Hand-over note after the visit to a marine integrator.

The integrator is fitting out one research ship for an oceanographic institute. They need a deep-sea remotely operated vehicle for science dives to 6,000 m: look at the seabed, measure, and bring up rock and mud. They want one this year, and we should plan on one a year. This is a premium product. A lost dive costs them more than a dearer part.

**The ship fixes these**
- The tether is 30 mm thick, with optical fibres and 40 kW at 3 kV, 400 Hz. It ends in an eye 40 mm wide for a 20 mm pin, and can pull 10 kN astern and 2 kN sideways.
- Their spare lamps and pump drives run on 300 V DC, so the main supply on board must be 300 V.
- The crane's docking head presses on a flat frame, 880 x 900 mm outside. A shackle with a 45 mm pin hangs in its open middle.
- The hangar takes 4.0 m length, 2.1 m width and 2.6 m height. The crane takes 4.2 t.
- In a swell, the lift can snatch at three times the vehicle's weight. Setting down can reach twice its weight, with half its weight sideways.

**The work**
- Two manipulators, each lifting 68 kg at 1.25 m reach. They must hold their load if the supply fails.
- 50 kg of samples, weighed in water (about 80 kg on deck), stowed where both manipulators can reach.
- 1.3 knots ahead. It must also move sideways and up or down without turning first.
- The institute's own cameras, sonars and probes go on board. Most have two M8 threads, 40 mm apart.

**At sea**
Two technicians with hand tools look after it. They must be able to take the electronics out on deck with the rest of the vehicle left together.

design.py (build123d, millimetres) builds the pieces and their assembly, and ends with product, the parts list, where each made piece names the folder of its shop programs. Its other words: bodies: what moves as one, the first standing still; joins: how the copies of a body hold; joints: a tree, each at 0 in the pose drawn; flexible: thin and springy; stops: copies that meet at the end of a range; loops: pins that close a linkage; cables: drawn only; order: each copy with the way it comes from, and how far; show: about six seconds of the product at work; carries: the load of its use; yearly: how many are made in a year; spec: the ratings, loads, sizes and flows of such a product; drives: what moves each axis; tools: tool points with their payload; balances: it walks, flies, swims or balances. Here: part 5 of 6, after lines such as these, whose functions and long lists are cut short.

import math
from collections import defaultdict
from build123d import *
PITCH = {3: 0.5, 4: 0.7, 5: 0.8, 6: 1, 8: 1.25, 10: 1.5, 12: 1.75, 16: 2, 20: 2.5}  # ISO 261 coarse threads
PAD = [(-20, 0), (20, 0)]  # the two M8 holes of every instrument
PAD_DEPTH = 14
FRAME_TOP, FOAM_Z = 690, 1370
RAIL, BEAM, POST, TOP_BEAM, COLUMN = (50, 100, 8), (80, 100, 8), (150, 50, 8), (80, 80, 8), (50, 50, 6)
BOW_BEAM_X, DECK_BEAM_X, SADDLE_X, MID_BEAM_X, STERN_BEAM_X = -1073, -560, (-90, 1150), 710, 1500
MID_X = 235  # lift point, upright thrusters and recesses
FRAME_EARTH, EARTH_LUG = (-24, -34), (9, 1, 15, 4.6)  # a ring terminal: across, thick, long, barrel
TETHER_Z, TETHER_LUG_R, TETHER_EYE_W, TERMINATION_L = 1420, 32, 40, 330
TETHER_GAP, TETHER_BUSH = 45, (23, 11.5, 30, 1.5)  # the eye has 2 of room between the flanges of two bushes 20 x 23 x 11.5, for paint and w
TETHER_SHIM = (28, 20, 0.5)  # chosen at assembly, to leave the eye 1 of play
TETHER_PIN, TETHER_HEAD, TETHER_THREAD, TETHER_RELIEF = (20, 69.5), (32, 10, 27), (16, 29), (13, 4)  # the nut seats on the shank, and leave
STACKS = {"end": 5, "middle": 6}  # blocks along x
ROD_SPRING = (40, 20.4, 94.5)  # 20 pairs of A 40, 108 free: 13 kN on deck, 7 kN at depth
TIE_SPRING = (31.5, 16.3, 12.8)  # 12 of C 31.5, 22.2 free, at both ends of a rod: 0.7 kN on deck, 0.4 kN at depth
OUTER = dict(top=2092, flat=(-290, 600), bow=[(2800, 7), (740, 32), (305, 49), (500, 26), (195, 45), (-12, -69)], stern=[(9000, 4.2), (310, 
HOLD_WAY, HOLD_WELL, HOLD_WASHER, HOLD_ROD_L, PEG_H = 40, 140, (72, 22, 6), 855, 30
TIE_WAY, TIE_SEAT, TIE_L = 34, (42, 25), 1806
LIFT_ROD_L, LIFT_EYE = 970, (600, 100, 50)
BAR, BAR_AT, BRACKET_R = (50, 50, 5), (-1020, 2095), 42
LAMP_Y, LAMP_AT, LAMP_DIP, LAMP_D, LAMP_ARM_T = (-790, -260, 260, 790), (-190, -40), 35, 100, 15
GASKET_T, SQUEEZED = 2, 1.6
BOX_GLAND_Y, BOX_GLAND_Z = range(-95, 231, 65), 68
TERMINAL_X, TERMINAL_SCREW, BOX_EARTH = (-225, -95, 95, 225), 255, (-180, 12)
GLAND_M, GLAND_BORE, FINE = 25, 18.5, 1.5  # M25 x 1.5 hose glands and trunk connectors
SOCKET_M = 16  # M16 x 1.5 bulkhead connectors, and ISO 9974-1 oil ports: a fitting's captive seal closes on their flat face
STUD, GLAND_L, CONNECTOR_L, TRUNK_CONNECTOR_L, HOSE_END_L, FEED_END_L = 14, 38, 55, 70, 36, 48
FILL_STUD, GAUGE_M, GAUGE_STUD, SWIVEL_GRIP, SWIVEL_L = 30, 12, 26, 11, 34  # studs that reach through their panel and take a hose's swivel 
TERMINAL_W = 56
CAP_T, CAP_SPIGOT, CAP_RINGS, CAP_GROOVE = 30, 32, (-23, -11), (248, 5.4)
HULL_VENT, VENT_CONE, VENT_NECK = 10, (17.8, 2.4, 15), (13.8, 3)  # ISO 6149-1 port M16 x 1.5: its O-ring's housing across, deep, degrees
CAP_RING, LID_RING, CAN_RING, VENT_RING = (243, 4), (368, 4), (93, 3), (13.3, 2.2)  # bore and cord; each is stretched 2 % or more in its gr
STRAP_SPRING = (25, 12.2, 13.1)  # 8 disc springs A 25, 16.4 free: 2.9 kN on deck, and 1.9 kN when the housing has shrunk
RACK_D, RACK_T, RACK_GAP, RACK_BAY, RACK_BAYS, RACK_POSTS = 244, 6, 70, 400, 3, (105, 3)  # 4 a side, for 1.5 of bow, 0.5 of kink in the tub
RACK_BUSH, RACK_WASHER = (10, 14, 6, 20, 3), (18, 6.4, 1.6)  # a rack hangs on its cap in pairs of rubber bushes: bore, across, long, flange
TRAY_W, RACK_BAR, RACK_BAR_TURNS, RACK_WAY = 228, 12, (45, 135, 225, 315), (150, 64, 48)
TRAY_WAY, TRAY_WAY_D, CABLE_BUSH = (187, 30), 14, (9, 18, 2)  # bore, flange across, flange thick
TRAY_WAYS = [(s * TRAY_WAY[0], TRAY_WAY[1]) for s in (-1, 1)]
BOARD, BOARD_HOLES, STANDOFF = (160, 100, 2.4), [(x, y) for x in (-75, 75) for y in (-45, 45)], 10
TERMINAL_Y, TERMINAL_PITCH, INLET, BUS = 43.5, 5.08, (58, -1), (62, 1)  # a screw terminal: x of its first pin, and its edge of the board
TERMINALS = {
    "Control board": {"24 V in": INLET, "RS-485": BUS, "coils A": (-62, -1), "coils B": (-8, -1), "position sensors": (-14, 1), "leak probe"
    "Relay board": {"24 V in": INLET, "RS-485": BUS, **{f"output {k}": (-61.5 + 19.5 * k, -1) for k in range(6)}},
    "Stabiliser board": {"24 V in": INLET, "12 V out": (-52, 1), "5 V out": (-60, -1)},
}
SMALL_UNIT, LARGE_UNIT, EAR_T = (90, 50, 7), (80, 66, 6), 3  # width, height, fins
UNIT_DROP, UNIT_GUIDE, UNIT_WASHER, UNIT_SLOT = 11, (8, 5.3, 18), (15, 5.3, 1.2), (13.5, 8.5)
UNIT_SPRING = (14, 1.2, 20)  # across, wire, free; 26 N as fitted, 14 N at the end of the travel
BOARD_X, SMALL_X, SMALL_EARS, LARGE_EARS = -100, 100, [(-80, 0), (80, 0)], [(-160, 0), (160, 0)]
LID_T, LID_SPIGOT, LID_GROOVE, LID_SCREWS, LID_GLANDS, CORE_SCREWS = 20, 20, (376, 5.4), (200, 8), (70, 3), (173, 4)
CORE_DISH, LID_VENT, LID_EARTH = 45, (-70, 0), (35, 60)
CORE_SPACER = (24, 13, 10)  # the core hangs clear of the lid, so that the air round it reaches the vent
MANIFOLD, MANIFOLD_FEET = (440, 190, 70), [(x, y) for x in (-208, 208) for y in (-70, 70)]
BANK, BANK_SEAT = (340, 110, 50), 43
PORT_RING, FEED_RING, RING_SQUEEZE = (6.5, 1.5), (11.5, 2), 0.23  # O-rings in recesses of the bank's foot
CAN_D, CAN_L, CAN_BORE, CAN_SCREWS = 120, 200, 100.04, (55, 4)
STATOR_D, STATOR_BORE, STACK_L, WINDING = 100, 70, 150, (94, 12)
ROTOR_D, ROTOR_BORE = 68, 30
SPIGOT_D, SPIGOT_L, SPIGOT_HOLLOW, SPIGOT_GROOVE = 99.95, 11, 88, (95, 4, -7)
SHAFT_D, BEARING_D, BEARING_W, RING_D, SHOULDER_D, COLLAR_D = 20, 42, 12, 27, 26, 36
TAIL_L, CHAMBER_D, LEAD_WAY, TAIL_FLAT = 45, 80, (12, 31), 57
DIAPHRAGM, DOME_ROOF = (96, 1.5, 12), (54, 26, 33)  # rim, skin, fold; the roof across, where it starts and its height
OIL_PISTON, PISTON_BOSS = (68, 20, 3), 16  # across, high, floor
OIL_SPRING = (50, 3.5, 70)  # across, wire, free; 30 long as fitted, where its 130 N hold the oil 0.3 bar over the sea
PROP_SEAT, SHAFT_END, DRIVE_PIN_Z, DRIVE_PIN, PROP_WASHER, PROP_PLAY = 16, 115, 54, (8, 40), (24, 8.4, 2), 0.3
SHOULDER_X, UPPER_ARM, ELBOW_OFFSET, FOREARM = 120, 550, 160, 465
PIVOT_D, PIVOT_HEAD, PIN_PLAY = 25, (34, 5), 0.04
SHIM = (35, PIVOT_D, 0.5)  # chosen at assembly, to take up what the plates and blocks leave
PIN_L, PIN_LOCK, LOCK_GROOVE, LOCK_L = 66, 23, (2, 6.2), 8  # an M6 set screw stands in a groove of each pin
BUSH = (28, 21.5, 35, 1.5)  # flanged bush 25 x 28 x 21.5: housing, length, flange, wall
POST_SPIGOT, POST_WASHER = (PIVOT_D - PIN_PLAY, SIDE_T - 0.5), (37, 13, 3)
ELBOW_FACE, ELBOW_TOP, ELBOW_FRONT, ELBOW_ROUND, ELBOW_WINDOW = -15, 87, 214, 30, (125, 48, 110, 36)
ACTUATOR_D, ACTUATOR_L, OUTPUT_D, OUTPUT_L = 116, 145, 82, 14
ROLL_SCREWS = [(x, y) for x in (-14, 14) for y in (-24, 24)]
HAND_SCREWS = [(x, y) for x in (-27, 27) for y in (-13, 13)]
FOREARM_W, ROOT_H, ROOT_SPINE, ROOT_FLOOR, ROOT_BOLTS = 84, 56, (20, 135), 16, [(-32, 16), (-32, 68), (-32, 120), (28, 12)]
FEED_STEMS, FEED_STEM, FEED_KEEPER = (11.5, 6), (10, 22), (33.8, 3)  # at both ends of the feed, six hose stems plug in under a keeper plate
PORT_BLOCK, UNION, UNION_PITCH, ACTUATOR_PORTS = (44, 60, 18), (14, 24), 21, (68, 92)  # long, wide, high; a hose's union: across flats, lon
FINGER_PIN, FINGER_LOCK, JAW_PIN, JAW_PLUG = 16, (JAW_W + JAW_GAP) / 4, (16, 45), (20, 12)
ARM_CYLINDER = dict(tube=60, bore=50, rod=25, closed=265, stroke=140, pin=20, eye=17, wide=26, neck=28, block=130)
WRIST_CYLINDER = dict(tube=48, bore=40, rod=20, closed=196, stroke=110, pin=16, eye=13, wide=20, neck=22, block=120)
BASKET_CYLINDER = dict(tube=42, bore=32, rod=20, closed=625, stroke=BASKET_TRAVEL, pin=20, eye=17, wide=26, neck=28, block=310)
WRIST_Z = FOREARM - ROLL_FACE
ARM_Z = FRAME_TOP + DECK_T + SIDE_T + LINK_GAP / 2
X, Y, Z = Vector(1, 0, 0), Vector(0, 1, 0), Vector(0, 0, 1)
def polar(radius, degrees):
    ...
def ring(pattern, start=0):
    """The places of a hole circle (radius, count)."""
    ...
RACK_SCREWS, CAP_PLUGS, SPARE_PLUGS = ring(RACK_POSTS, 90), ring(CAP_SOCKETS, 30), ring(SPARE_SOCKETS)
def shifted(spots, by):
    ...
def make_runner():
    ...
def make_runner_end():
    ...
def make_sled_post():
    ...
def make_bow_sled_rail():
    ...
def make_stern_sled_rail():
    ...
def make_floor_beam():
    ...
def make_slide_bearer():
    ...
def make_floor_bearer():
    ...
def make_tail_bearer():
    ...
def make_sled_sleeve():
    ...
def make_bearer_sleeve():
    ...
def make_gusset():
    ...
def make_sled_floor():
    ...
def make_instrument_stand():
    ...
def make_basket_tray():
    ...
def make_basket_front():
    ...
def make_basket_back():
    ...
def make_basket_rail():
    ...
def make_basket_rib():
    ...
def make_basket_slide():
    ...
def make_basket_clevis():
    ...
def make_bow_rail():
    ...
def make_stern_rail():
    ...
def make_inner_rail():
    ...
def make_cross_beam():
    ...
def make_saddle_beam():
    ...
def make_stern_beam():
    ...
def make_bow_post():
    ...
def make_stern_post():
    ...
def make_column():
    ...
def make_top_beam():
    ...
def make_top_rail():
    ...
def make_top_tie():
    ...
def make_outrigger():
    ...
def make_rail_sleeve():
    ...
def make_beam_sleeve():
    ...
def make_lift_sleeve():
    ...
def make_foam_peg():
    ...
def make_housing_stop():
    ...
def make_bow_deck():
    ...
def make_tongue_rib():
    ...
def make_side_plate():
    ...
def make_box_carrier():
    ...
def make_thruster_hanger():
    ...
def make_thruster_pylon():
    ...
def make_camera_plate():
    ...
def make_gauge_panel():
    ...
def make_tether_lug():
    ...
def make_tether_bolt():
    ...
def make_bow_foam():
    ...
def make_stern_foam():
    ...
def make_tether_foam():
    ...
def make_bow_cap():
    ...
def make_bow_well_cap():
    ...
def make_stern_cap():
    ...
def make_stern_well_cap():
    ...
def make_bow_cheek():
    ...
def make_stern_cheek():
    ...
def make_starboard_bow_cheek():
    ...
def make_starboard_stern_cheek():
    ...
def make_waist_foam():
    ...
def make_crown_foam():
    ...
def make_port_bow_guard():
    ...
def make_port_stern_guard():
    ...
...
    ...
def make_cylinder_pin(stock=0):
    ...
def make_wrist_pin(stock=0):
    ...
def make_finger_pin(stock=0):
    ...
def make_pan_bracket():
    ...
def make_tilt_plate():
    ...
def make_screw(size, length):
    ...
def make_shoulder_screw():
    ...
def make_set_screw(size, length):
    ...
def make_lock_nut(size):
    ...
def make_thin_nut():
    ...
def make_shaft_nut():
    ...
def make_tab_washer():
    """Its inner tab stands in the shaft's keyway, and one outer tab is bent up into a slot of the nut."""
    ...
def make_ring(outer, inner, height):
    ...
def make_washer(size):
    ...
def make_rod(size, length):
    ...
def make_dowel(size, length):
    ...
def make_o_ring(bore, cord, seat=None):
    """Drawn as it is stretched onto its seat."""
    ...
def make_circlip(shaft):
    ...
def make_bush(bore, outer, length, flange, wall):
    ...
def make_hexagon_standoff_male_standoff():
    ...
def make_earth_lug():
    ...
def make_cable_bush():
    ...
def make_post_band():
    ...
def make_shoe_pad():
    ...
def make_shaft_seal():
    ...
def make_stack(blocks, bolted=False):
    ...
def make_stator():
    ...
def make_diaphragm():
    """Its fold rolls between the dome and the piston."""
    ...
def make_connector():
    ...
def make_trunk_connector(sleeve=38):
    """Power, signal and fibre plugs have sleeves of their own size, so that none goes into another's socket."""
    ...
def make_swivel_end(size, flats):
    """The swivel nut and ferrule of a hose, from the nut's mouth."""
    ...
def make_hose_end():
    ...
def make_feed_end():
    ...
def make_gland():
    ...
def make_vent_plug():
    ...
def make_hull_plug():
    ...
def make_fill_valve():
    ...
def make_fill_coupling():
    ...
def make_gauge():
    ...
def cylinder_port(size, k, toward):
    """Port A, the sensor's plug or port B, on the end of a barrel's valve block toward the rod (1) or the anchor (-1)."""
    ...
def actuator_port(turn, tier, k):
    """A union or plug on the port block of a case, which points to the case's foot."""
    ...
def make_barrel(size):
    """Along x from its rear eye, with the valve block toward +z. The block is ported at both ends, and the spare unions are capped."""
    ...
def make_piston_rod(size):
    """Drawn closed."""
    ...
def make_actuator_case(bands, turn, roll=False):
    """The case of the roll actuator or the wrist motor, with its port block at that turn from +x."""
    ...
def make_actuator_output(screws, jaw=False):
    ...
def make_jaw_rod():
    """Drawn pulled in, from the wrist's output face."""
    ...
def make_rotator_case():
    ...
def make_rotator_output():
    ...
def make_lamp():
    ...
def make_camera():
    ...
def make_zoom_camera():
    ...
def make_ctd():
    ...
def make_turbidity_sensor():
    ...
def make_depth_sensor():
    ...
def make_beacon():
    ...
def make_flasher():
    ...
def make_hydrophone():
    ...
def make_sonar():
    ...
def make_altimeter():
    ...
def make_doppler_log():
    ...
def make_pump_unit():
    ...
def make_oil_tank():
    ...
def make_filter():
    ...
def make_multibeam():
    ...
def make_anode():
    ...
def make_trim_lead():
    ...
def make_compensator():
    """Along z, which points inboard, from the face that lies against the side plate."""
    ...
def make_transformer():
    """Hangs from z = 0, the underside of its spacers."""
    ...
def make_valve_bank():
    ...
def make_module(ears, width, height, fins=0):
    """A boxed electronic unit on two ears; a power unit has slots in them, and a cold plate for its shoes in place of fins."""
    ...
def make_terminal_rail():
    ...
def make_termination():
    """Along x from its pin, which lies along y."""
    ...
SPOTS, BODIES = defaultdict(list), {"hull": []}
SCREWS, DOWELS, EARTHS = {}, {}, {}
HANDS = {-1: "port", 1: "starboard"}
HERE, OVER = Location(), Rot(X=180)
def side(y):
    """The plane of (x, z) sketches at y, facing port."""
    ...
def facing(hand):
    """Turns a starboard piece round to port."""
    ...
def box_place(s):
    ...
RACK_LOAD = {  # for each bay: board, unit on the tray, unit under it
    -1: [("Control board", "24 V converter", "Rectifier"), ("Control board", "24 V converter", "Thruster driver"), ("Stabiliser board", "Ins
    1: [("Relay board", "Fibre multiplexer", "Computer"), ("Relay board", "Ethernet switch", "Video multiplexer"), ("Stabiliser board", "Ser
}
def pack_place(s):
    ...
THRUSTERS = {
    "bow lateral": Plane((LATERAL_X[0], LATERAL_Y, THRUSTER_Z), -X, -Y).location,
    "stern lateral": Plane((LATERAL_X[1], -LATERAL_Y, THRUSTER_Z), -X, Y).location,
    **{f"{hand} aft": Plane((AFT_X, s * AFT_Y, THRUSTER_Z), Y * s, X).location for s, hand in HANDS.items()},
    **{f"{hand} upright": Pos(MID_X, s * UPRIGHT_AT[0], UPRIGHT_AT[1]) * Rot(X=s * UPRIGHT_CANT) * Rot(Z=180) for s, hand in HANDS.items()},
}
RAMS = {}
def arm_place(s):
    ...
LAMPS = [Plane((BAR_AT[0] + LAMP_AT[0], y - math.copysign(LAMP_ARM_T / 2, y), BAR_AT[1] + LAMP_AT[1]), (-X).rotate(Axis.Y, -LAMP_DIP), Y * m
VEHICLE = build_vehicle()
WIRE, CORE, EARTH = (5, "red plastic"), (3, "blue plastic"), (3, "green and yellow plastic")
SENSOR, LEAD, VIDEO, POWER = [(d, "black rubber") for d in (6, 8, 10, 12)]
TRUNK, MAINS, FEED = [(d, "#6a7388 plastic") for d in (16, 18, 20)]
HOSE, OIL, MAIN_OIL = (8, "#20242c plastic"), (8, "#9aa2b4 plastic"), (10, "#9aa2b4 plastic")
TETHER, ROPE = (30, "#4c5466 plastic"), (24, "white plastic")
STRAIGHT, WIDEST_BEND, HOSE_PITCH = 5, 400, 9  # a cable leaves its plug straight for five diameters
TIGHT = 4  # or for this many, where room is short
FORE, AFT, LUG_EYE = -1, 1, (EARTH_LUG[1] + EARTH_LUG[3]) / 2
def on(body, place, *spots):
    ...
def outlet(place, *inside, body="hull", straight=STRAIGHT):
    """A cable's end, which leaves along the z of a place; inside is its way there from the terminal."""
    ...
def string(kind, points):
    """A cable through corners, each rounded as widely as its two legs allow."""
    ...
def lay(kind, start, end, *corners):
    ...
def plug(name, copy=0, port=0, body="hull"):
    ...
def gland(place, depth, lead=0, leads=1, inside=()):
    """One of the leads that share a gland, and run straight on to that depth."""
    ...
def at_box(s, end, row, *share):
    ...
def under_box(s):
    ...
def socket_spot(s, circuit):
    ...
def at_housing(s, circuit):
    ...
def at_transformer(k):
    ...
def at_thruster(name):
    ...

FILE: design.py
def pack_board(s):
    return pack_place(s) * Pos(Z=MANIFOLD[2] + BANK[2] + STANDOFF + BOARD[2]) * facing(s)


def at_pack(s, terminal, *share):
    """Through the gland at the nearer end of the cover, to a terminal of the control board."""
    x, edge = TERMINALS["Control board"][terminal]
    end, x = (FORE, x - 9.5 * TERMINAL_PITCH) if terminal == "position sensors" else (AFT, x + (1 - edge / 2) * TERMINAL_PITCH)
    inside = on("hull", pack_board(s), (x, edge * TERMINAL_Y, 8), (end * (BOARD[0] / 2 + 10), edge * TERMINAL_Y, 8))
    return gland(pack_place(s) * Pos(Z=MANIFOLD[2] + SQUEEZED) * COVER_PORTS[s == end].location, 42, *share, inside)


def service(s, k):
    """The manifold's ports, counted from the bow."""
    return outlet(pack_place(s) * SERVICE_PORTS[::s][k].location * Pos(Z=HOSE_END_L), straight=TIGHT)


def feed(s, k):
    return outlet(pack_place(s) * FEED_PORTS[::s][k].location * Pos(Z=FEED_END_L))


def cover_oil(s, k):
    return outlet(pack_place(s) * Pos(Z=MANIFOLD[2] + SQUEEZED) * COVER_OIL[::s][k].location * Pos(Z=HOSE_END_L))


def behind(name, copy):
    """The hose end on the stud of a fill valve or a gauge."""
    return outlet(SPOTS[f"{name} end"][copy] * Pos(Z=SWIVEL_L))


def at_cylinder(joint, size, k, toward=1):
    return outlet(RAMS[joint] * cylinder_port(size, k, toward).location, body=f"{joint} barrel", straight=TIGHT)


def over_foam(s, k):
    """The corners of one lead of the loom that climbs a recess and runs forward to the lamp bar."""
    y = s * (735 - k * HOSE_PITCH)
    return [(x, y, z) for x, z in ((-58, FOAM_Z + 30), (-58, OUTER["top"] - 50), (-58, OUTER["top"] + 22), (-560, 2085), (-760, 2055), (BAR_AT[0] + 80 + k * HOSE_PITCH, BAR_AT[1] + 50))]


def to_lug(bench, *corners):
    """The end of an earth wire, through corners that are measured from the lug of that bench."""
    return on("hull", EARTHS[bench], *corners, (EARTH_LUG[2], 0, LUG_EYE))


def wire_thrusters():
    """From each connector through the oil chamber: the phases to the winding, the earth to the tail."""
    level, winding = TAIL_PORT.origin.Z, WINDING[1] - (CAN_L - STACK_L) / 2
    for tail, name in zip(SPOTS["Thruster tail"], THRUSTERS):
        string(CORE, on("hull", tail, (TAIL_FLAT - STUD, 0, level), (LEAD_WAY[1] - 2, 0, level), (STATOR_BORE / 2, 0, winding)))
        string(EARTH, on("hull", tail, (TAIL_FLAT - STUD, 4, level), (28, 4, level)) + to_lug(f"{name} thruster tail", (24, -3, LUG_EYE)))


def from_terminal(board, x, edge, k=0):
    """The start of a wire that leaves a screw terminal over the board's edge."""
    return on("hull", board, (x, edge * (TERMINAL_Y + 4), 4), (x, edge * (BOARD[1] / 2 + 10 + k), 4))


def wire_pack(s):
    """Two looms to the valves' coils, and the leak probe's lead to the floor of the cover."""
    board, drop = pack_board(s), STANDOFF + BOARD[2]
    for k, (terminal, end) in enumerate((("coils A", (-105, -40, -drop)), ("coils B", (-118, -40, -drop)), ("leak probe", (145, 60, -drop - BANK[2])))):
        x, edge = TERMINALS["Control board"][terminal]
        string(CORE, from_terminal(board, x, edge, 4 * (k == 1)) + on("hull", board, (end[0], edge * (BOARD[1] / 2 + 10 + 4 * (k == 1)), 4), end))


class Rack:
    """The ends of the wires in a housing. A lane (across, up from the trays) runs through the slots of the discs."""

    def __init__(self, s):
        self.s, self.cap, self.trays = s, SPOTS["Connector cap"][s > 0], SPOTS["Rack tray"][RACK_BAYS * (s > 0) :][:RACK_BAYS]

    def at(self, bay, *spots):
        return on("hull", self.trays[bay], *spots)

    def socket(self, circuit, lane, pin=(0, 0)):
        """From a lane to a pin in one of the cap's sockets."""
        spot = socket_spot(self.s, circuit) + Vector(pin)
        return self.at(0, (RACK_BAY / 2 + RACK_T + 5, *lane)) + on("hull", self.cap, spot - Z * (CAP_SPIGOT + 20), spot - Z * CAP_SPIGOT, spot + Z * (CAP_T - STUD))

    def small(self, bay, end, y=0, z=45):
        x = SMALL_X + end * (SMALL_EARS[1][0] - 12)
        return self.at(bay, (x, y, z), (x + end * 16, y, z))

    def large(self, bay, end, y=0, z=-RACK_WAY[2]):
        x = end * (LARGE_EARS[1][0] - 12)
        return self.at(bay, (x, y, z), (x + end * 22, y, z))

    def terminal(self, bay, name, pin=0, out=0):
        x, edge = TERMINALS[RACK_LOAD[self.s][bay][0]][name]
        return from_terminal(self.trays[bay] * Pos(BOARD_X, 0, RACK_T + STANDOFF + BOARD[2]), x + pin * TERMINAL_PITCH, edge, out)

    def rising(self, bay, name, lane, way=AFT, pin=0):
        """From a terminal up into a lane."""
        start = self.terminal(bay, name, pin)
        x, y, _ = (self.trays[bay].inverse() * Pos(start[1][1])).position
        return start + self.at(bay, (x, y, lane[1]), (x + way * 30, *lane))

    def under(self, bay, name, k, pin=0, out=0):
        """From a terminal through the tray's forward bush, as the k-th of three wires."""
        start, (x, y) = self.terminal(bay, name, pin, out), Vector(TRAY_WAYS[0]).to_tuple()[:2]
        _, aside, z = (self.trays[bay].inverse() * Pos(start[1][1])).position
        x, y = shifted([polar(2, 120 * k - 60)], (x, y))[0]
        return start + self.at(bay, (x, aside, z), (x, y, z), (x, y, -22 - 4 * k))

    def beside(self, bay, circuit, side):
        """From a large unit, past those behind it, to a socket."""
        lane = (side * 54, -RACK_WAY[2])
        return self.large(bay, AFT, side * 26) + self.at(bay, (RACK_BAY / 2 + 35, *lane)) + self.socket(circuit, lane)


def wire_rack(s, link, fed):
    """What both racks have: a link from each large unit to the next, and in the bays fed to the small unit above it, and the earth."""
    r = Rack(s)
    for bay in range(RACK_BAYS):
        if bay in fed:
            string(WIRE, r.large(bay, AFT, TRAY_WAY[1], -22)[:1] + r.at(bay, (*TRAY_WAY, -22), (*TRAY_WAY, 30)) + r.small(bay, AFT, TRAY_WAY[1], 30)[:1])
        if bay:
            string(link, r.large(bay - 1, FORE) + r.large(bay, AFT)[::-1])
    pin = Vector(CAP_PLUGS[4]) - Y * 9.8
    string(EARTH, on("hull", r.cap, pin + Z * (CAP_T - STUD), pin - Z * (CAP_SPIGOT + 15)) + to_lug(f"{HANDS[s]} housing rack", (30, 0, LUG_EYE)))
    return r


def wire_power_rack():
    r = wire_rack(-1, POWER, [2])  # the 300 V bus: rectifier, drivers and insulation monitor
    # Both 24 V converters hang on the 230 V socket itself, ahead of the contactor
    string(WIRE, r.small(0, AFT, TRAY_WAY[1], 30)[:1] + r.at(0, (*TRAY_WAY, 30), (*TRAY_WAY, -RACK_WAY[2] - 8)) + r.socket("230 V", (TRAY_WAY[1] - 8, -RACK_WAY[2] - 8), (9, 0)))
    string(WIRE, r.small(0, FORE, 0, 42) + r.small(1, AFT, 0, 42)[::-1])
    leak_probe = r.at(0, (-RACK_BAY / 2 + 10, 20, -95), (-RACK_BAY / 2, 0, -RACK_D / 2 + 15))
    string(TRUNK, r.large(0, AFT) + r.socket("230 V", (0, -RACK_WAY[2])))
    string(POWER, r.large(0, AFT, -26) + r.socket("pump and lamps", (-26, -30)))
    string(CORE, r.under(0, "leak probe", 1) + leak_probe)
    string(CORE, r.under(1, "RS-485", 1, 1) + r.large(1, FORE, 32, -26)[:1])
    string(CORE, r.large(1, FORE, -20) + r.large(2, AFT, -12, -22)[::-1])  # bus and 5 V, from driver to driver
    for bay, side in enumerate((1, -1)):
        string(POWER, r.beside(bay + 1, f"drives {bay + 1}", side))
        string(CORE, r.terminal(bay, "24 V in") + r.at(bay, (0, -60, 22)) + r.small(bay, FORE, -30, 22)[::-1])
        string(CORE, r.under(bay, "coils A", 0) + r.large(bay, FORE, 28, -22)[:1])  # contactor and switched outputs of the rectifier; the drivers' enable
        string(CORE, r.rising(bay, "RS-485", (54, 56 + 4 * bay)) + r.socket("bus", (54, 56 + 4 * bay), (0, 4 * bay)))
    string(WIRE, r.small(0, AFT, 15) + r.socket("24 V", (30, 45), (-4, 0)))
    string(WIRE, r.small(1, AFT, 15) + r.at(1, (RACK_BAY / 2 + 40, 54, 45)) + r.socket("24 V", (54, 45), (4, 0)))
    string(CORE, r.rising(2, "24 V in", (-54, 45)) + r.at(1, (-20, -54, 45)) + r.small(1, FORE, -30)[::-1])
    string(CORE, r.terminal(2, "12 V out") + r.at(2, (0, 60, 22)) + r.small(2, FORE, 30, 22)[::-1])
    string(CORE, r.under(2, "5 V out", 0) + r.large(2, FORE, 28, -22)[:1])


def wire_signal_rack():
    r = wire_rack(1, LEAD, range(RACK_BAYS))  # 24 V and data: computer, video multiplexer and inertial unit
    feeds, outputs = ring((6, 5), 270), ring((9, 13))
    string(SENSOR, r.small(0, AFT) + r.socket("fibres", (0, 48)))
    string(WIRE, r.large(0, AFT, 22) + r.socket("24 V", (22, -32), feeds[0]))
    string(CORE, r.socket("24 V", (0, 0), feeds[4])[:0:-1] + r.socket("switched", (0, 0), outputs[0])[1:])  # for the valve packs
    for bay in range(RACK_BAYS):
        lane = (54, 38 + 6 * bay)
        string(CORE, r.terminal(bay, "24 V in") + r.at(bay, (0, -60, 22), (0, 30, 22), (20, *lane)) + r.socket("24 V", lane, feeds[bay + 1]))
    for bay in range(2):
        string(CORE, r.small(bay, FORE) + r.small(bay + 1, AFT)[::-1])  # Ethernet, and 12 V for the fibre multiplexer
        for k in range(6):
            lane = (-60 - 5 * bay, 61 - 4 * k)
            string(CORE, r.rising(bay, f"output {k}", lane) + r.socket("switched", lane, outputs[6 - k if bay == 0 else 7 + k]))
    string(CORE, r.under(0, "RS-485", 1, -1) + r.large(0, FORE, 32, -26)[:1])
    string(CORE, r.rising(0, "RS-485", (66, 44), FORE) + r.rising(1, "RS-485", (66, 44))[::-1])
    string(CORE, r.large(0, AFT, -26) + r.socket("bus", (-30, -42)))
    string(SENSOR, r.large(0, AFT) + r.socket("data", (0, -RACK_WAY[2])))
    string(CORE, r.small(2, AFT, -20) + r.at(2, (RACK_BAY / 2 + 30, -20, 64)) + r.at(0, (SMALL_X + 60, -20, 64)) + r.socket("data", (-20, 45), (-5, 5)))
    string(LEAD, r.beside(1, "video", 1))
    string(CORE, r.rising(2, "12 V out", (60, 58)) + r.at(1, (-40, 60, 58)) + r.small(1, FORE, 20, 50)[::-1])
    string(CORE, r.terminal(2, "5 V out", out=8) + r.at(2, (0, -68, 22)) + r.small(2, FORE, -38, 22)[::-1])
    string(CORE, r.large(0, FORE, 20) + r.at(0, (-RACK_BAY / 2 + 10, 20, -95), (-RACK_BAY / 2, 0, -RACK_D / 2 + 15)))  # leak probe


def wire_box(s):
    """Jumpers between the terminal strips, under the window, and the box's own earth."""
    string(EARTH, to_lug(f"{HANDS[s]} junction box", (TERMINAL_X[1] - TERMINAL_W / 2 - BOX_EARTH[0], 0, 20), (42, 0, 20), (25, 0, LUG_EYE)))
    for left, right in zip(TERMINAL_X, TERMINAL_X[1:]):
        for y in BOX_GLAND_Y[::2]:
            string(WIRE, on("hull", box_place(s), (left + TERMINAL_W / 2, y, BOX_GLAND_Z), ((left + right) / 2, y - 30, BOX_GLAND_Z + 10), (right - TERMINAL_W / 2, y, BOX_GLAND_Z)))


def wire_arm(s):
    """Fifteen lines in five rows run up the arm's inboard side, passing outside each axis. Both hoses of an actuator start under one valve.
    Six go on through the elbow's window and end on the roll actuator's rotary feed, from whose other end six more start, so that no hose twists."""
    n, arm, copy = HANDS[s], arm_place(s), s > 0 and len(SPOTS["Elbow"]) - 1
    middle, upper, elbow, forearm = ACTUATOR_D / 2 + 15, f"{n} upper arm", f"{n} elbow", f"{n} forearm"
    case, root, motor = (SPOTS[name][copy] for name in ("Roll actuator case", "Forearm root", "Wrist motor case"))
    window = arm * Pos(SHOULDER_X + ELBOW_OFFSET, 0, UPPER_ARM + ELBOW_WINDOW[1])

    def at_roll(tier, k):
        return outlet(case * actuator_port(90, tier, k).location, body=elbow)

    def at_motor(tier, k):
        return outlet(motor * actuator_port(180, tier, k).location, body=f"{n} knuckle")

    def stem(layer, side):
        """A line's place in the rotary feed, in the frame of the elbow; in the root's, x is reversed."""
        return polar(FEED_STEMS[0], side * (150 - 60 * layer))

    def from_feed(*spot):
        return outlet(root * Pos(*spot, FEED_STEM[1]), body=forearm)

    def to_hand(side, tier):
        """Between the root's spine and the wrist cylinder, and round the back of the wrist."""
        y = side * (1.5 - tier) * HOSE_PITCH
        way = on(forearm, root, (-9, y, ROOT_SPINE[1] - 25), (-9, y, ROOT_SPINE[1] + 20), (-65 - 12 * tier, y, WRIST_Z - 60))
        return way + on(f"{n} knuckle", motor, (-ACTUATOR_PORTS[tier] - 5, side * UNION_PITCH, -95))

    leads = iter(range(4))
    for row in range(5):
        for layer in range(3):
            u, y, wired = (row - 2) * HOSE_PITCH, s * (middle + (layer - 1) * HOSE_PITCH), layer == 2 and row in (0, 1, 4)
            k = (0, 2, 1)[layer]
            if wired:
                start, way = at_pack(s, "position sensors", next(leads), 4), on("hull", arm, (-225 + u, y + s * 220, 105 + u))
            else:
                valve, line = (2 + layer, row - 2) if row in (2, 3) else ((0, 1, None, None, 5)[row], layer)
                start = service(s, 2 * valve + line)
                foot = on("hull", start[1], (0, 0, TIGHT * HOSE[0]))[0][1]
                way = [("hull", Vector(foot.X, foot.Y - s * layer * HOSE_PITCH, ARM_Z + 105 + u))]
            way += on("hull", arm, (-190, y + s * 125, 105 + u), (-70, y + s * 60, 250 + u)) + on(f"{n} yoke", arm, (25 + u, y, u - 40), (SHOULDER_X + 45 - u, y, u - 40))
            if row == 0:
                end = at_cylinder(f"{n} shoulder", ARM_CYLINDER, 1 + s * (k - 1))
                way += on(upper, arm, (SHOULDER_X + 70 + 10 * wired, y - s * 15, 5), (SHOULDER_X + 72 + 10 * wired, s * (k - 1) * 12, 70))
            elif row == 4:
                end = at_cylinder(f"{n} elbow", ARM_CYLINDER, 1 + s * (k - 1), -1)
                way += on(upper, arm, (SHOULDER_X - 10, y + s * 6, 130), (SHOULDER_X - 110 - 10 * wired, y + s * 6, 160), (SHOULDER_X - 105 - 10 * wired, s * (k - 1) * 12, 235))
            else:
                over = UPPER_ARM + ELBOW_WINDOW[1] + u
                way += on(upper, arm, (SHOULDER_X - 10 - u, y, 220), (SHOULDER_X - 20 - u, y, over)) + on(elbow, arm, (SHOULDER_X + 50, y, over))
                if row == 1:
                    end = at_roll(wired, 1 + s * (k - 1))
                    way += on(elbow, arm, (SHOULDER_X + ELBOW_OFFSET + (k - 1) * UNION_PITCH, y, over))
                else:
                    side = s if row == 2 else -s
                    x, aside = stem(layer, side)
                    end = outlet(window * Pos(x, aside, ELBOW_FACE + FEED_STEM[1] - ELBOW_WINDOW[1]), body=elbow, straight=2)
                    way += on(elbow, window, (x, y, u), (x, aside, u))
                    onward = at_motor(layer - 1, 1 - side) if layer else at_cylinder(f"{n} wrist", WRIST_CYLINDER, 1 + side, -1)
                    lay(HOSE, from_feed(-x, aside), onward, *(to_hand(side, layer - 1) if layer else []))
            lay(SENSOR if wired else HOSE, start, end, *way)
    lay(SENSOR, from_feed(0, 0), at_cylinder(f"{n} wrist", WRIST_CYLINDER, 1, -1))
    lay(SENSOR, at_cylinder(f"{n} wrist", WRIST_CYLINDER, 1), at_motor(1, 1), *on(forearm, root, (-60, 0, WRIST_Z - 50)))


for s in HANDS:
    wire_box(s)
    wire_pack(s)
    wire_arm(s)
wire_power_rack()
wire_signal_rack()
wire_thrusters()

# Tether, the earth bonds of frame and transformer case, and the lift rope
string(EARTH, on("hull", SPOTS["Tether termination"][0], (70, 34, 0), (70, 65, 0), (25, 65, 45)) + to_lug("frame", (70, 0, LUG_EYE)))
string(EARTH, to_lug("transformer lid", (35, 0, CORE_SPACER[2] + CORE_DISH), (35, 0, LUG_EYE)))
string(TETHER, on("hull", SPOTS["Tether termination"][0], (TERMINATION_L, 0, 0), (480, 0, 0), (830, 0, -205)))
string(ROPE, on("hull", HERE, (MID_X, 25, 2250), (MID_X, -200, 2255), (420, -470, 2262), (520, -935, 2235), (880, -920, 1750), (1650, -920, 1050), (1870, -380, 820), (1760, -330, 640), (STERN_BEAM_X + BEAM[0] / 2, -330, 640)))

# Supply and trunks; the port housing and box carry power, the starboard ones signals
lay(TRUNK, plug("Tether termination"), at_transformer(0), (1570, -250, 1260), (1410, -630, 1280), (1110, -820, 1180), (850, -820, 510), (710, -620, 570), (700, 160, 560))
lay(POWER, plug("Tether termination", 0, 1), at_housing(1, "fibres"), (1380, 390, 1210))
lay(MAINS, at_transformer(1), at_housing(-1, "230 V"), (1010, 140, 690), (1170, 0, 870), (1390, -20, 840))
lay(TRUNK, at_housing(-1, "24 V"), at_housing(1, "24 V"))
lay(POWER, at_housing(-1, "bus"), at_housing(1, "bus"), (1480, -140, 870))
lay(TRUNK, at_housing(-1, "drives 2"), at_box(-1, AFT, 0), (1370, -500, 900))
lay(TRUNK, at_housing(-1, "pump and lamps"), at_box(-1, AFT, 1), (1430, -360, 950))
lay(TRUNK, at_housing(-1, "drives 1"), at_box(-1, AFT, 2), (1390, -210, 1010))
lay(TRUNK, at_housing(1, "data"), at_box(1, AFT, 0), (1430, 320, 750), (1050, 500, 690), (940, 740, 890))
lay(TRUNK, at_housing(1, "video"), at_box(1, AFT, 1), (1400, 440, 870))
lay(TRUNK, at_housing(1, "switched"), at_box(1, AFT, 2), (1400, 340, 920))

# Loads on the power box
lay(POWER, at_box(-1, AFT, 3), at_thruster("port aft"), (1000, -730, 620), (1130, -850, 1250))
lay(POWER, at_box(-1, AFT, 4), at_thruster("starboard aft"), (1330, 560, 1240))

lay(POWER, at_box(-1, AFT, 5), at_thruster("stern lateral"), (780, -490, 1340))
lay(POWER, at_box(-1, FORE, 1), at_thruster("bow lateral"), (-80, -690, 1530), (-180, -440, 1260), (-540, 230, 1290))
lay(POWER, at_box(-1, FORE, 2), at_thruster("starboard upright"), (-110, -730, 1360), (-250, -340, 1250), (-300, 350, 1250), (-50, 610, 1330))
lay(POWER, at_box(-1, FORE, 3), at_thruster("port upright"), (-90, -740, 1420))
lay(TRUNK, under_box(-1), plug("Pump unit"), (490, -690, 330))
for k, lamp in enumerate(LAMPS):
    along_bar = [(BAR_AT[0] + 80 + k * HOSE_PITCH, lamp.position.Y + math.copysign(LAMP_D / 2, -LAMP_Y[k]), BAR_AT[1] + 50)] if k else []
    lay(LEAD, at_box(-1, FORE, 5 - k // 2, k % 2, 2), plug("Lamp", k), *over_foam(-1, k), *along_bar)

# Sensors, cameras and valve packs on the signal box; the leads of the zoom camera and the tilt drive hang in a loop, for the pan
lay(LEAD, at_box(1, FORE, 0, 0, 2), at_pack(1, "24 V in", 0, 2), (-70, 820, 700), (-510, 840, 700), (-520, 390, 700))
lay(LEAD, at_box(1, FORE, 0, 1, 2), at_pack(1, "RS-485", 1, 2), (-90, 770, 780), (-460, 860, 640))
lay(LEAD, at_box(1, FORE, 1, 0, 2), at_pack(-1, "24 V in", 0, 2), (-160, 800, 760), (-390, 790, 710), (-500, 660, 700), (-510, -150, 700))
lay(LEAD, at_box(1, FORE, 1, 1, 2), at_pack(-1, "RS-485", 1, 2), (-150, 750, 780), (-500, 820, 710), (-480, -150, 730))
lay(LEAD, at_box(1, FORE, 2, 0, 2), plug("Camera", 1), (-150, 730, 1280), (-410, 430, 1260), (-840, 50, 1330))
lay(LEAD, at_box(1, FORE, 2, 1, 2), plug("Camera", 2), (-190, 690, 1280), (-390, 480, 1270))
lay(VIDEO, at_box(1, FORE, 3), plug("Zoom camera", body="tilt"), (-80, 700, 1390), (-400, 560, 1180), (-600, 350, 1130), (-590, 280, 930), (-720, 130, 930), (-740, 40, 1330))
lay(LEAD, at_box(1, FORE, 4, 0, 2), plug("Rotator case"), (-160, 660, 1320), (-420, 350, 1260), (-640, 240, 1340))
lay(LEAD, at_box(1, FORE, 4, 1, 2), plug("Rotator case", 1, body="pan"), (-200, 690, 1310), (-530, 420, 1260), (-550, 420, 930), (-720, 350, 930), (-760, 260, 1280))
for k, name in enumerate(("Forward sonar", "Hydrophone")):
    lay(LEAD, at_box(1, FORE, 5, k, 2), plug(name), *over_foam(1, 5 + k))
lay(LEAD, at_box(1, AFT, 3, 0, 3), plug("Doppler log"), (1140, 450, 860))
lay(LEAD, at_box(1, AFT, 3, 1, 3), plug("Altimeter"), (1090, 130, 570))
lay(LEAD, at_box(1, AFT, 3, 2, 3), plug("Camera"), (1100, 650, 900))
lay(LEAD, at_box(1, AFT, 4, 0, 3), plug("Depth sensor"), (810, 310, 700))
lay(LEAD, at_box(1, AFT, 4, 1, 3), plug("CTD"), (730, 690, 1130), (830, 330, 710), (1010, -710, 410))
lay(LEAD, at_box(1, AFT, 4, 2, 3), plug("Turbidity sensor"), (630, 180, 590))
lay(LEAD, at_box(1, AFT, 5, 0, 2), plug("Responder"), (710, 690, 1290), (510, 650, 1330), (480, 640, 2070), (520, 570, 2140), (760, 430, 2100), (780, -440, 2100))
lay(POWER, under_box(1), plug("Multibeam sonar"), (480, 470, 610))

# Hydraulics
lay(FEED, plug("Oil tank"), plug("Pump unit", 0, 1), (540, -310, 190))
lay(FEED, plug("Pump unit", 0, 2), plug("Filter"))
lay(FEED, plug("Filter", 0, 2), feed(-1, 0), (200, -770, 120), (-50, -790, 210), (-450, -800, 590), (-510, -630, 570), (-600, -400, 570), (-720, -40, 670))
lay(FEED, plug("Filter", 0, 3), feed(1, 1), (630, -510, 480), (-840, -130, 580))
lay(TRUNK, feed(-1, 1), plug("Oil tank", 0, 1), (-490, 80, 770))
lay(TRUNK, feed(1, 0), plug("Oil tank", 0, 2), (-410, 250, 460))
lay(TRUNK, plug("Filter", 0, 4), plug("Oil tank", 0, 4), (310, 80, 230))  # from the relief valve
lay(TRUNK, plug("Filter", 0, 1), behind("Fill", 2), (1280, -900, -10), (1360, -770, 510))
lay(MAIN_OIL, plug("Oil tank", 0, 3), behind("Fill", 5), (-80, 620, 580), (590, 640, 570), (870, 820, 550), (1260, 750, 550))
lay(HOSE, service(-1, 12), at_cylinder("port azimuth", ARM_CYLINDER, 0, -1))
lay(HOSE, service(-1, 13), at_cylinder("port azimuth", ARM_CYLINDER, 2, -1))
lay(SENSOR, at_pack(-1, "position sensors", 3, 4), at_cylinder("port azimuth", ARM_CYLINDER, 1, -1), (-1090, -390, 810), (-850, -460, 870), (-970, -550, 770))
lay(HOSE, service(1, 12), at_cylinder("starboard azimuth", ARM_CYLINDER, 0, -1))
lay(HOSE, service(1, 13), at_cylinder("starboard azimuth", ARM_CYLINDER, 2, -1))
lay(SENSOR, at_pack(1, "position sensors", 3, 4), at_cylinder("starboard azimuth", ARM_CYLINDER, 1, -1), (-1110, 540, 810), (-980, 610, 770))
lay(HOSE, service(-1, 14), at_cylinder("basket", BASKET_CYLINDER, 0), (-500, -360, 780), (-380, -40, 120))
lay(HOSE, service(-1, 15), at_cylinder("basket", BASKET_CYLINDER, 2), (-510, -370, 770), (-370, -70, 170))
lay(SENSOR, service(1, 14), behind("Gauge", 0), (-990, 480, 810))
lay(SENSOR, service(1, 15), behind("Gauge", 1), (-1030, 360, 820))

# Compensation oil for both boxes, the pump's motor, both valve covers and the transformer, and the lines that fill it
lay(MAIN_OIL, plug("Compensator", 0), at_box(-1, FORE, 0), (660, -500, 910), (-80, -680, 910))
lay(MAIN_OIL, plug("Compensator", 1), plug("Pump unit", 0, 3), (790, -570, 710), (800, -920, 470), (400, -540, 380))
lay(OIL, plug("Compensator", 1, 2), cover_oil(-1, 1), (-90, -330, 1000))
lay(OIL, cover_oil(-1, 0), cover_oil(1, 0))
lay(OIL, cover_oil(1, 1), behind("Gauge", 2))
lay(OIL, plug("Compensator", 2), at_box(1, AFT, 5, 1, 2), (810, 460, 900))
lay(MAIN_OIL, plug("Compensator", 3), at_transformer(2), (940, 380, 660))
lay(OIL, behind("Fill", 1), plug("Compensator", 0, 1), (1060, -630, 110))
lay(OIL, behind("Fill", 0), plug("Compensator", 1, 1))
lay(OIL, behind("Fill", 4), plug("Compensator", 2, 1))
lay(OIL, behind("Fill", 3), plug("Compensator", 3, 1))


def copies(name, piece):
    return [place * piece for place in SPOTS[name]]


if __name__ == "__main__":
    assembly = Compound(
        children=[
            *copies("Runner", make_runner()),  # Runner
            *copies("Runner end", make_runner_end()),  # Runner end
            *copies("Sled post", make_sled_post()),  # Sled post
            *copies("Gusset", make_gusset()),  # Gusset
            *copies("Bow sled rail", make_bow_sled_rail()),  # Bow sled rail
            *copies("Sled sleeve", make_sled_sleeve()),  # Sled sleeve
            *copies("Stern sled rail", make_stern_sled_rail()),  # Stern sled rail
            *copies("Floor beam", make_floor_beam()),  # Floor beam
            *copies("Slide bearer", make_slide_bearer()),  # Slide bearer
            *copies("Bearer sleeve", make_bearer_sleeve()),  # Bearer sleeve
            *copies("Floor bearer", make_floor_bearer()),  # Floor bearer
            *copies("Tail bearer", make_tail_bearer()),  # Tail bearer
            *copies("Sled floor", make_sled_floor()),  # Sled floor
            *copies("Instrument stand", make_instrument_stand()),  # Instrument stand
            *copies("Depth sensor", make_depth_sensor()),  # Depth sensor
            *copies("CTD", make_ctd()),  # CTD
            *copies("Turbidity sensor", make_turbidity_sensor()),  # Turbidity sensor
            *copies("Basket slide", make_basket_slide()),  # Basket slide
            *copies("Basket tray", make_basket_tray()),  # Basket tray
            *copies("Basket front", make_basket_front()),  # Basket front
            *copies("Basket back", make_basket_back()),  # Basket back
            *copies("Basket rail", make_basket_rail()),  # Basket rail
            *copies("Basket rib", make_basket_rib()),  # Basket rib
            *copies("Basket clevis", make_basket_clevis()),  # Basket clevis
            *copies("Anchor block", make_anchor_block()),  # Anchor block
            *copies("Basket cylinder", make_barrel(BASKET_CYLINDER)),  # Basket cylinder
            *copies("Basket piston rod", make_piston_rod(BASKET_CYLINDER)),  # Basket piston rod
            *copies("Cylinder pin", make_cylinder_pin()),  # Cylinder pin
            *copies("Set screw", make_set_screw(6, LOCK_L)),  # Set screw
            *copies("Transformer base", make_transformer_base()),  # Transformer base
            *copies("Transformer shell", make_transformer_shell()),  # Transformer shell
            *copies("Transformer lid", make_transformer_lid()),  # Transformer lid
            *copies("Lid O-ring", make_o_ring(*LID_RING, LID_GROOVE[0])),  # Lid O-ring
            *copies("Earth lug", make_earth_lug()),  # Earth lug
            *copies("Transformer", make_transformer()),  # Transformer
            *copies("Core spacer", make_ring(*CORE_SPACER)),  # Core spacer
            *copies("Gland", make_gland()),  # Gland
            *copies("Vent plug", make_vent_plug()),  # Vent plug
            *copies("Pump unit", make_pump_unit()),  # Pump unit
            *copies("Oil tank", make_oil_tank()),  # Oil tank
            *copies("Filter", make_filter()),  # Filter
            *copies("Multibeam sonar", make_multibeam()),  # Multibeam sonar
            *copies("Anode", make_anode()),  # Anode
            *copies("Trim lead", make_trim_lead()),  # Trim lead
            *copies("Bow rail", make_bow_rail()),  # Bow rail
            *copies("Rail sleeve", make_rail_sleeve()),  # Rail sleeve
            *copies("Cross beam", make_cross_beam()),  # Cross beam
            *copies("Saddle beam", make_saddle_beam()),  # Saddle beam
            *copies("Inner rail", make_inner_rail()),  # Inner rail
            *copies("Stern rail", make_stern_rail()),  # Stern rail
            *copies("Stern beam", make_stern_beam()),  # Stern beam
            *copies("Beam sleeve", make_beam_sleeve()),  # Beam sleeve
            *copies("Bow deck", make_bow_deck()),  # Bow deck
            *copies("Tongue rib", make_tongue_rib()),  # Tongue rib
            *copies("Gauge panel", make_gauge_panel()),  # Gauge panel
            *copies("Bow post", make_bow_post()),  # Bow post
            *copies("Stern post", make_stern_post()),  # Stern post
            *copies("Column", make_column()),  # Column
            *copies("Top beam", make_top_beam()),  # Top beam
            *copies("Top rail", make_top_rail()),  # Top rail
            *copies("Lift sleeve", make_lift_sleeve()),  # Lift sleeve
            *copies("Foam peg", make_foam_peg()),  # Foam peg
            *copies("Housing stop", make_housing_stop()),  # Housing stop
            *copies("Post band", make_post_band()),  # Post band
            *copies("Camera plate", make_camera_plate()),  # Camera plate
            *copies("Tether lug", make_tether_lug()),  # Tether lug
            *copies("Top tie", make_top_tie()),  # Top tie
            *copies("Thruster hanger", make_thruster_hanger()),  # Thruster hanger
            *copies("Outrigger", make_outrigger()),  # Outrigger
            *copies("Box carrier", make_box_carrier()),  # Box carrier
            *copies("Thruster pylon", make_thruster_pylon()),  # Thruster pylon
            *copies("Side plate", make_side_plate()),  # Side plate
            *copies("Doppler log", make_doppler_log()),  # Doppler log
            *copies("Altimeter", make_altimeter()),  # Altimeter
            *copies("Camera", make_camera()),  # Camera
            *copies("Gauge", make_gauge()),  # Gauge
            *copies("Gauge end", make_swivel_end(GAUGE_M, 17)),  # Gauge end
            *copies("Fill end", make_swivel_end(SOCKET_M, 22)),  # Fill end
            *copies("Junction box", make_junction_box()),  # Junction box
            *copies("Terminal rail", make_terminal_rail()),  # Terminal rail
            *copies("Box gasket", make_box_gasket()),  # Box gasket
            *copies("Box window", make_box_window()),  # Box window
            *copies("Box bezel", make_box_bezel()),  # Box bezel
            *copies("Compensator", make_compensator()),  # Compensator
            *copies("Fill valve", make_fill_valve()),  # Fill valve
            *copies("Thin nut", make_thin_nut()),  # Thin nut
            *copies("Valve manifold", make_valve_manifold()),  # Valve manifold
            *copies("Hose end", make_hose_end()),  # Hose end
            *copies("Feed end", make_feed_end()),  # Feed end
            *copies("Valve bank", make_valve_bank()),  # Valve bank
            *copies("Port O-ring", make_o_ring(*PORT_RING)),  # Port O-ring
            *copies("Feed O-ring", make_o_ring(*FEED_RING)),  # Feed O-ring
            *copies("Standoff", make_hexagon_standoff_male_standoff()),  # Standoff
            *copies("Control board", make_control_board()),  # Control board
            *copies("Valve gasket", make_valve_gasket()),  # Valve gasket
            *copies("Valve cover", make_valve_cover()),  # Valve cover
            *copies("Housing saddle", make_housing_saddle()),  # Housing saddle
            *copies("Housing half", make_housing_half()),  # Housing half
            *copies("Blank cap", make_blank_cap()),  # Blank cap
            *copies("Cap O-ring", make_o_ring(*CAP_RING, CAP_GROOVE[0])),  # Cap O-ring
            *copies("Vent O-ring", make_o_ring(*VENT_RING, VENT_NECK[0])),  # Vent O-ring
            *copies("Hull plug", make_hull_plug()),  # Hull plug
            *copies("Connector cap", make_connector_cap()),  # Connector cap
            *copies("Trunk connector", make_trunk_connector()),  # Trunk connector
            *copies("Signal connector", make_trunk_connector(32)),  # Signal connector
            *copies("Fibre penetrator", make_trunk_connector(27)),  # Fibre penetrator
            *copies("Spare connector", make_connector()),  # Spare connector
            *copies("Rack spacer", make_rack_spacer()),  # Rack spacer
            *copies("Rack disc", make_rack_disc()),  # Rack disc
            *copies("Rack tray", make_rack_tray()),  # Rack tray
            *copies("Rack bar", make_rack_bar()),  # Rack bar
            *copies("Guide ring", make_guide_ring()),  # Guide ring
            *copies("Rack bush", make_bush(*RACK_BUSH)),  # Rack bush
            *copies("Rack washer", make_ring(*RACK_WASHER)),  # Rack washer
            *copies("Unit guide", make_ring(*UNIT_GUIDE)),  # Unit guide
            *copies("Unit spring", make_ring(UNIT_SPRING[0], UNIT_SPRING[0] - 2 * UNIT_SPRING[1], UNIT_DROP)),  # Unit spring
            *copies("Unit washer", make_ring(*UNIT_WASHER)),  # Unit washer
            *copies("Cable bush", make_cable_bush()),  # Cable bush
            *copies("Relay board", make_relay_board()),  # Relay board
            *copies("24 V converter", make_module(SMALL_EARS, *SMALL_UNIT)),  # 24 V converter
            *copies("Rectifier", make_module(LARGE_EARS, *LARGE_UNIT[:2])),  # Rectifier
            *copies("Heat shoe", make_heat_shoe()),  # Heat shoe
            *copies("Shoe pad", make_shoe_pad()),  # Shoe pad
            *copies("Shoulder screw", make_shoulder_screw()),  # Shoulder screw
            *copies("Thruster driver", make_module(LARGE_EARS, *LARGE_UNIT[:2])),  # Thruster driver
            *copies("Stabiliser board", make_stabiliser_board()),  # Stabiliser board
            *copies("Insulation monitor", make_module(SMALL_EARS, *SMALL_UNIT)),  # Insulation monitor
            *copies("Housing strap", make_housing_strap()),  # Housing strap
            *copies("Strap spring", make_ring(*STRAP_SPRING)),  # Strap spring
            *copies("Fibre multiplexer", make_module(SMALL_EARS, *SMALL_UNIT)),  # Fibre multiplexer
            *copies("Computer", make_module(LARGE_EARS, *LARGE_UNIT)),  # Computer
            *copies("Ethernet switch", make_module(SMALL_EARS, *SMALL_UNIT)),  # Ethernet switch
            *copies("Video multiplexer", make_module(LARGE_EARS, *LARGE_UNIT)),  # Video multiplexer
            *copies("Serial server", make_module(SMALL_EARS, *SMALL_UNIT)),  # Serial server
            *copies("Inertial unit", make_module(LARGE_EARS, *LARGE_UNIT)),  # Inertial unit
            *copies("Thruster can", make_thruster_can()),  # Thruster can
            *copies("Stator", make_stator()),  # Stator
            *copies("Thruster tail", make_thruster_tail()),  # Thruster tail
            *copies("Can O-ring", make_o_ring(*CAN_RING, SPIGOT_GROOVE[0])),  # Can O-ring
            *copies("Connector", make_connector()),  # Connector
            *copies("Fill coupling", make_fill_coupling()),  # Fill coupling
            *copies("Diaphragm", make_diaphragm()),  # Diaphragm
            *copies("Oil piston", make_oil_piston()),  # Oil piston
            *copies("Oil spring", make_ring(OIL_SPRING[0], OIL_SPRING[0] - 2 * OIL_SPRING[1], DOME_ROOF[2] - OIL_PISTON[2])),  # Oil spring
            *copies("Thruster dome", make_thruster_dome()),  # Thruster dome
            *copies("Thruster shaft", make_thruster_shaft()),  # Thruster shaft
            *copies("Rotor", make_ring(ROTOR_D, ROTOR_BORE, STACK_L)),  # Rotor
            *copies("Rear bearing inner ring", make_ring(RING_D, SHAFT_D, BEARING_W)),  # Rear bearing inner ring
            *copies("Rear bearing outer ring", make_ring(BEARING_D, RING_D, BEARING_W)),  # Rear bearing outer ring
            *copies("Thruster nose", make_thruster_nose()),  # Thruster nose
            *copies("Thrust bearing inner ring", make_ring(RING_D, SHAFT_D, BEARING_W)),  # Thrust bearing inner ring
            *copies("Thrust bearing outer ring", make_ring(BEARING_D, RING_D, BEARING_W)),  # Thrust bearing outer ring
            *copies("Bearing retainer", make_bearing_retainer()),  # Bearing retainer
            *copies("Shaft nut", make_shaft_nut()),  # Shaft nut
            *copies("Tab washer", make_tab_washer()),  # Tab washer
            *copies("Shaft seal", make_shaft_seal()),  # Shaft seal
            *copies("Wet bearing", make_wet_bearing()),  # Wet bearing
            *copies("Nozzle spider", make_nozzle_spider()),  # Nozzle spider
            *copies("Propeller", make_propeller()),  # Propeller
            *copies("Propeller washer", make_ring(*PROP_WASHER)),  # Propeller washer
            *copies("Nozzle", make_nozzle()),  # Nozzle
            *copies("Clamp saddle", make_clamp_saddle()),  # Clamp saddle
            *copies("Clamp cap", make_clamp_cap()),  # Clamp cap
            *copies("Rotator case", make_rotator_case()),  # Rotator case
            *copies("Rotator output", make_rotator_output()),  # Rotator output
            *copies("Pan bracket", make_pan_bracket()),  # Pan bracket
            *copies("Tilt plate", make_tilt_plate()),  # Tilt plate
            *copies("Zoom camera", make_zoom_camera()),  # Zoom camera
            *copies("Tether termination", make_termination()),  # Tether termination
            *copies("Tether bush", make_bush(TETHER_PIN[0], *TETHER_BUSH)),  # Tether bush
            *copies("Tether shim", make_ring(*TETHER_SHIM)),  # Tether shim
            *copies("Tether bolt", make_tether_bolt()),  # Tether bolt
            *copies("Base plate", make_base_plate()),  # Base plate
            *copies("Yoke", make_yoke()),  # Yoke
            *copies("Pivot bush", make_bush(PIVOT_D, *BUSH)),  # Pivot bush
            *copies("Arm cylinder", make_barrel(ARM_CYLINDER)),  # Arm cylinder
            *copies("Arm piston rod", make_piston_rod(ARM_CYLINDER)),  # Arm piston rod
            *copies("Base post", make_base_post()),  # Base post
            *copies("Post washer", make_ring(*POST_WASHER)),  # Post washer
            *copies("Shim", make_ring(*SHIM)),  # Shim
            *copies("Pivot pin", make_pivot_pin()),  # Pivot pin
            *copies("Pivot circlip", make_circlip(PIVOT_D)),  # Pivot circlip
            *copies("Right upper arm", make_right_upper_arm()),  # Right upper arm
            *copies("Elbow", make_elbow()),  # Elbow
            *copies("Roll actuator case", make_actuator_case([30, 115], 90, roll=True)),  # Roll actuator case
            *copies("Roll actuator output", make_actuator_output(ROLL_SCREWS)),  # Roll actuator output
            *copies("Forearm root", make_forearm_root()),  # Forearm root
            *copies("Right forearm", make_right_forearm()),  # Right forearm
            *copies("Knuckle", make_knuckle()),  # Knuckle
            *copies("Wrist cylinder", make_barrel(WRIST_CYLINDER)),  # Wrist cylinder
            *copies("Wrist piston rod", make_piston_rod(WRIST_CYLINDER)),  # Wrist piston rod
            *copies("Wrist pin", make_wrist_pin()),  # Wrist pin
            *copies("Left forearm", make_left_forearm()),  # Left forearm
            *copies("Wrist motor case", make_actuator_case([20, 35, 110], 180)),  # Wrist motor case
            *copies("Wrist motor output", make_actuator_output(HAND_SCREWS, jaw=True)),  # Wrist motor output
            *copies("Jaw rod", make_jaw_rod()),  # Jaw rod
            *copies("Jaw frame", make_jaw_frame()),  # Jaw frame
            *copies("Finger", make_finger()),  # Finger
            *copies("Finger pin", make_finger_pin()),  # Finger pin
            *copies("Jaw plug", make_set_screw(*JAW_PLUG)),  # Jaw plug
            *copies("Left upper arm", make_left_upper_arm()),  # Left upper arm
            *copies("Middle stack", make_stack(STACKS["middle"])),  # Middle stack
            *copies("Crown foam", make_crown_foam()),  # Crown foam
            *copies("Waist foam", make_waist_foam()),  # Waist foam
            *copies("End stack", make_stack(STACKS["end"])),  # End stack
            *copies("Bolted stack", make_stack(STACKS["end"], bolted=True)),  # Bolted stack
            *copies("Bow foam", make_bow_foam()),  # Bow foam
            *copies("Bow cheek", make_bow_cheek()),  # Bow cheek
            *copies("Starboard bow cheek", make_starboard_bow_cheek()),  # Starboard bow cheek
            *copies("Bow cap", make_bow_cap()),  # Bow cap
            *copies("Bow well cap", make_bow_well_cap()),  # Bow well cap
            *copies("Stern foam", make_stern_foam()),  # Stern foam
            *copies("Tether foam", make_tether_foam()),  # Tether foam
            *copies("Stern cheek", make_stern_cheek()),  # Stern cheek
            *copies("Starboard stern cheek", make_starboard_stern_cheek()),  # Starboard stern cheek
            *copies("Stern cap", make_stern_cap()),  # Stern cap
            *copies("Stern well cap", make_stern_well_cap()),  # Stern well cap
            *copies("Lift plate", make_lift_plate()),  # Lift plate
            *copies("Lift pillar", make_lift_pillar()),  # Lift pillar
            *copies("Lift eye", make_lift_eye()),  # Lift eye
            *copies("Docking pad", make_docking_pad()),  # Docking pad
            *copies("Lift rod", make_rod(20, LIFT_ROD_L)),  # Lift rod
            *copies("Foam rod", make_rod(20, HOLD_ROD_L)),  # Foam rod
            *copies("Foam washer", make_ring(*HOLD_WASHER)),  # Foam washer
            *copies("Rod spring", make_ring(*ROD_SPRING)),  # Rod spring
            *copies("Lamp bar", make_lamp_bar()),  # Lamp bar
            *copies("Bar sleeve", make_bar_sleeve()),  # Bar sleeve
            *copies("Bar bracket", make_bar_bracket()),  # Bar bracket
            *copies("Lamp arm", make_lamp_arm()),  # Lamp arm
            *copies("Lamp", make_lamp()),  # Lamp
            *copies("Flasher", make_flasher()),  # Flasher
            *copies("Hydrophone", make_hydrophone()),  # Hydrophone
            *copies("Forward sonar", make_sonar()),  # Forward sonar
            *copies("Tie rod", make_rod(16, TIE_L)),  # Tie rod
            *copies("Tie spring", make_ring(*TIE_SPRING)),  # Tie spring
            *copies("Mast", make_mast()),  # Mast
            *copies("Responder", make_beacon()),  # Responder
            *copies("Port bridge", make_port_bridge()),  # Port bridge
            *copies("Port bow guard", make_port_bow_guard()),  # Port bow guard
            *copies("Port stern guard", make_port_stern_guard()),  # Port stern guard
            *copies("Radio beacon", make_beacon()),  # Radio beacon
            *copies("Starboard bridge", make_starboard_bridge()),  # Starboard bridge
            *copies("Starboard bow guard", make_starboard_bow_guard()),  # Starboard bow guard
            *copies("Starboard stern guard", make_starboard_stern_guard()),  # Starboard stern guard
            *copies("Dowel 8x40", make_dowel(8, 40)),  # Dowel 8x40
            *copies("Dowel 10x24", make_dowel(10, 24)),  # Dowel 10x24
            *copies("Dowel 10x100", make_dowel(10, 100)),  # Dowel 10x100
            *copies("Dowel 16x45", make_dowel(16, 45)),  # Dowel 16x45
            *copies("Dowel 16x100", make_dowel(16, 100)),  # Dowel 16x100
            *copies("Dowel 16x120", make_dowel(16, 120)),  # Dowel 16x120
            *copies("Dowel 20x140", make_dowel(20, 140)),  # Dowel 20x140
            *copies("Lock nut M8", make_lock_nut(8)),  # Lock nut M8
            *copies("Lock nut M12", make_lock_nut(12)),  # Lock nut M12
            *copies("Lock nut M16", make_lock_nut(16)),  # Lock nut M16
            *copies("Lock nut M20", make_lock_nut(20)),  # Lock nut M20
            *copies("Screw M3x6", make_screw(3, 6)),  # Screw M3x6
            *copies("Screw M4x10", make_screw(4, 10)),  # Screw M4x10
            *copies("Screw M5x6", make_screw(5, 6)),  # Screw M5x6
            *copies("Screw M5x8", make_screw(5, 8)),  # Screw M5x8
            *copies("Screw M5x10", make_screw(5, 10)),  # Screw M5x10
            *copies("Screw M5x16", make_screw(5, 16)),  # Screw M5x16
            *copies("Screw M5x20", make_screw(5, 20)),  # Screw M5x20
            *copies("Screw M5x25", make_screw(5, 25)),  # Screw M5x25
            *copies("Screw M5x35", make_screw(5, 35)),  # Screw M5x35
            *copies("Screw M5x65", make_screw(5, 65)),  # Screw M5x65
            *copies("Screw M6x12", make_screw(6, 12)),  # Screw M6x12
            *copies("Screw M6x25", make_screw(6, 25)),  # Screw M6x25
            *copies("Screw M6x50", make_screw(6, 50)),  # Screw M6x50
            *copies("Screw M6x55", make_screw(6, 55)),  # Screw M6x55
            *copies("Screw M6x90", make_screw(6, 90)),  # Screw M6x90
            *copies("Screw M8x16", make_screw(8, 16)),  # Screw M8x16
            *copies("Screw M8x20", make_screw(8, 20)),  # Screw M8x20
            *copies("Screw M8x25", make_screw(8, 25)),  # Screw M8x25
            *copies("Screw M8x30", make_screw(8, 30)),  # Screw M8x30
            *copies("Screw M8x35", make_screw(8, 35)),  # Screw M8x35
            *copies("Screw M8x45", make_screw(8, 45)),  # Screw M8x45
            *copies("Screw M8x60", make_screw(8, 60)),  # Screw M8x60
            *copies("Screw M8x80", make_screw(8, 80)),  # Screw M8x80
            *copies("Screw M8x100", make_screw(8, 100)),  # Screw M8x100
            *copies("Screw M8x110", make_screw(8, 110)),  # Screw M8x110
            *copies("Screw M8x160", make_screw(8, 160)),  # Screw M8x160
            *copies("Screw M10x20", make_screw(10, 20)),  # Screw M10x20
            *copies("Screw M10x25", make_screw(10, 25)),  # Screw M10x25
            *copies("Screw M10x40", make_screw(10, 40)),  # Screw M10x40
            *copies("Screw M12x40", make_screw(12, 40)),  # Screw M12x40
            *copies("Screw M12x100", make_screw(12, 100)),  # Screw M12x100
            *copies("Screw M12x130", make_screw(12, 130)),  # Screw M12x130
            *copies("Screw M12x140", make_screw(12, 140)),  # Screw M12x140
            *copies("Screw M12x180", make_screw(12, 180)),  # Screw M12x180
            *copies("Washer M8", make_washer(8)),  # Washer M8
            *copies("Washer M10", make_washer(10)),  # Washer M10
            *copies("Washer M12", make_washer(12)),  # Washer M12
            *copies("Washer M16", make_washer(16)),  # Washer M16
            *copies("Washer M20", make_washer(20)),  # Washer M20
        ]
    )

ALUMINIUM, SHEET, STAINLESS, SPRING = "aluminium 6061-T6", "aluminium 5052-H32", "stainless steel 316", "stainless spring steel 301"
TITANIUM = "titanium grade 2"
HARD = "stainless steel 420"
FOAM = "foam"
PAINT, BRIGHT, BLACK, PALE = "#343a46 paint", "aluminium", "black plastic", "#aab2c8 paint"


def made(material, finish, *names):
    return {name: {"folder": name.lower().replace(" ", "_"), "material": material, "finish": finish} for name in names}


def unit(bought, grams, finish=BRIGHT, material=ALUMINIUM, threads=()):
    return {"bought": bought, "grams": grams, "finish": finish, "material": material, **({"threads": list(threads)} if threads else {})}


def tapped(spots, size, start, end):
    return [{"male": False, "d": size, "pitch": PITCH[size], "from": [x, y, start], "to": [x, y, end]} for x, y in spots]


def stud(size, length, pitch=FINE):
    return [{"male": True, "d": size, "pitch": pitch, "from": [0, 0, 0], "to": [0, 0, -length]}]


def socket(size, length, pitch=FINE):
    return [{"male": False, "d": size, "pitch": pitch, "from": [0, 0, 0], "to": [0, 0, length]}]


def instrument(bought, grams, finish=BRIGHT):
    return unit(bought, grams, finish, TITANIUM, tapped(PAD, 8, 0, PAD_DEPTH))


def ram(kind, size, barrel_grams, rod_grams):
    name = f"subsea hydraulic cylinder {size['bore']}/{size['rod']} x {size['stroke']}, 207 bar, with position sensor, check valves and port reliefs"
    return {f"{kind} cylinder": unit(name, barrel_grams), f"{kind} piston rod": unit(name, rod_grams, "chrome", STAINLESS)}
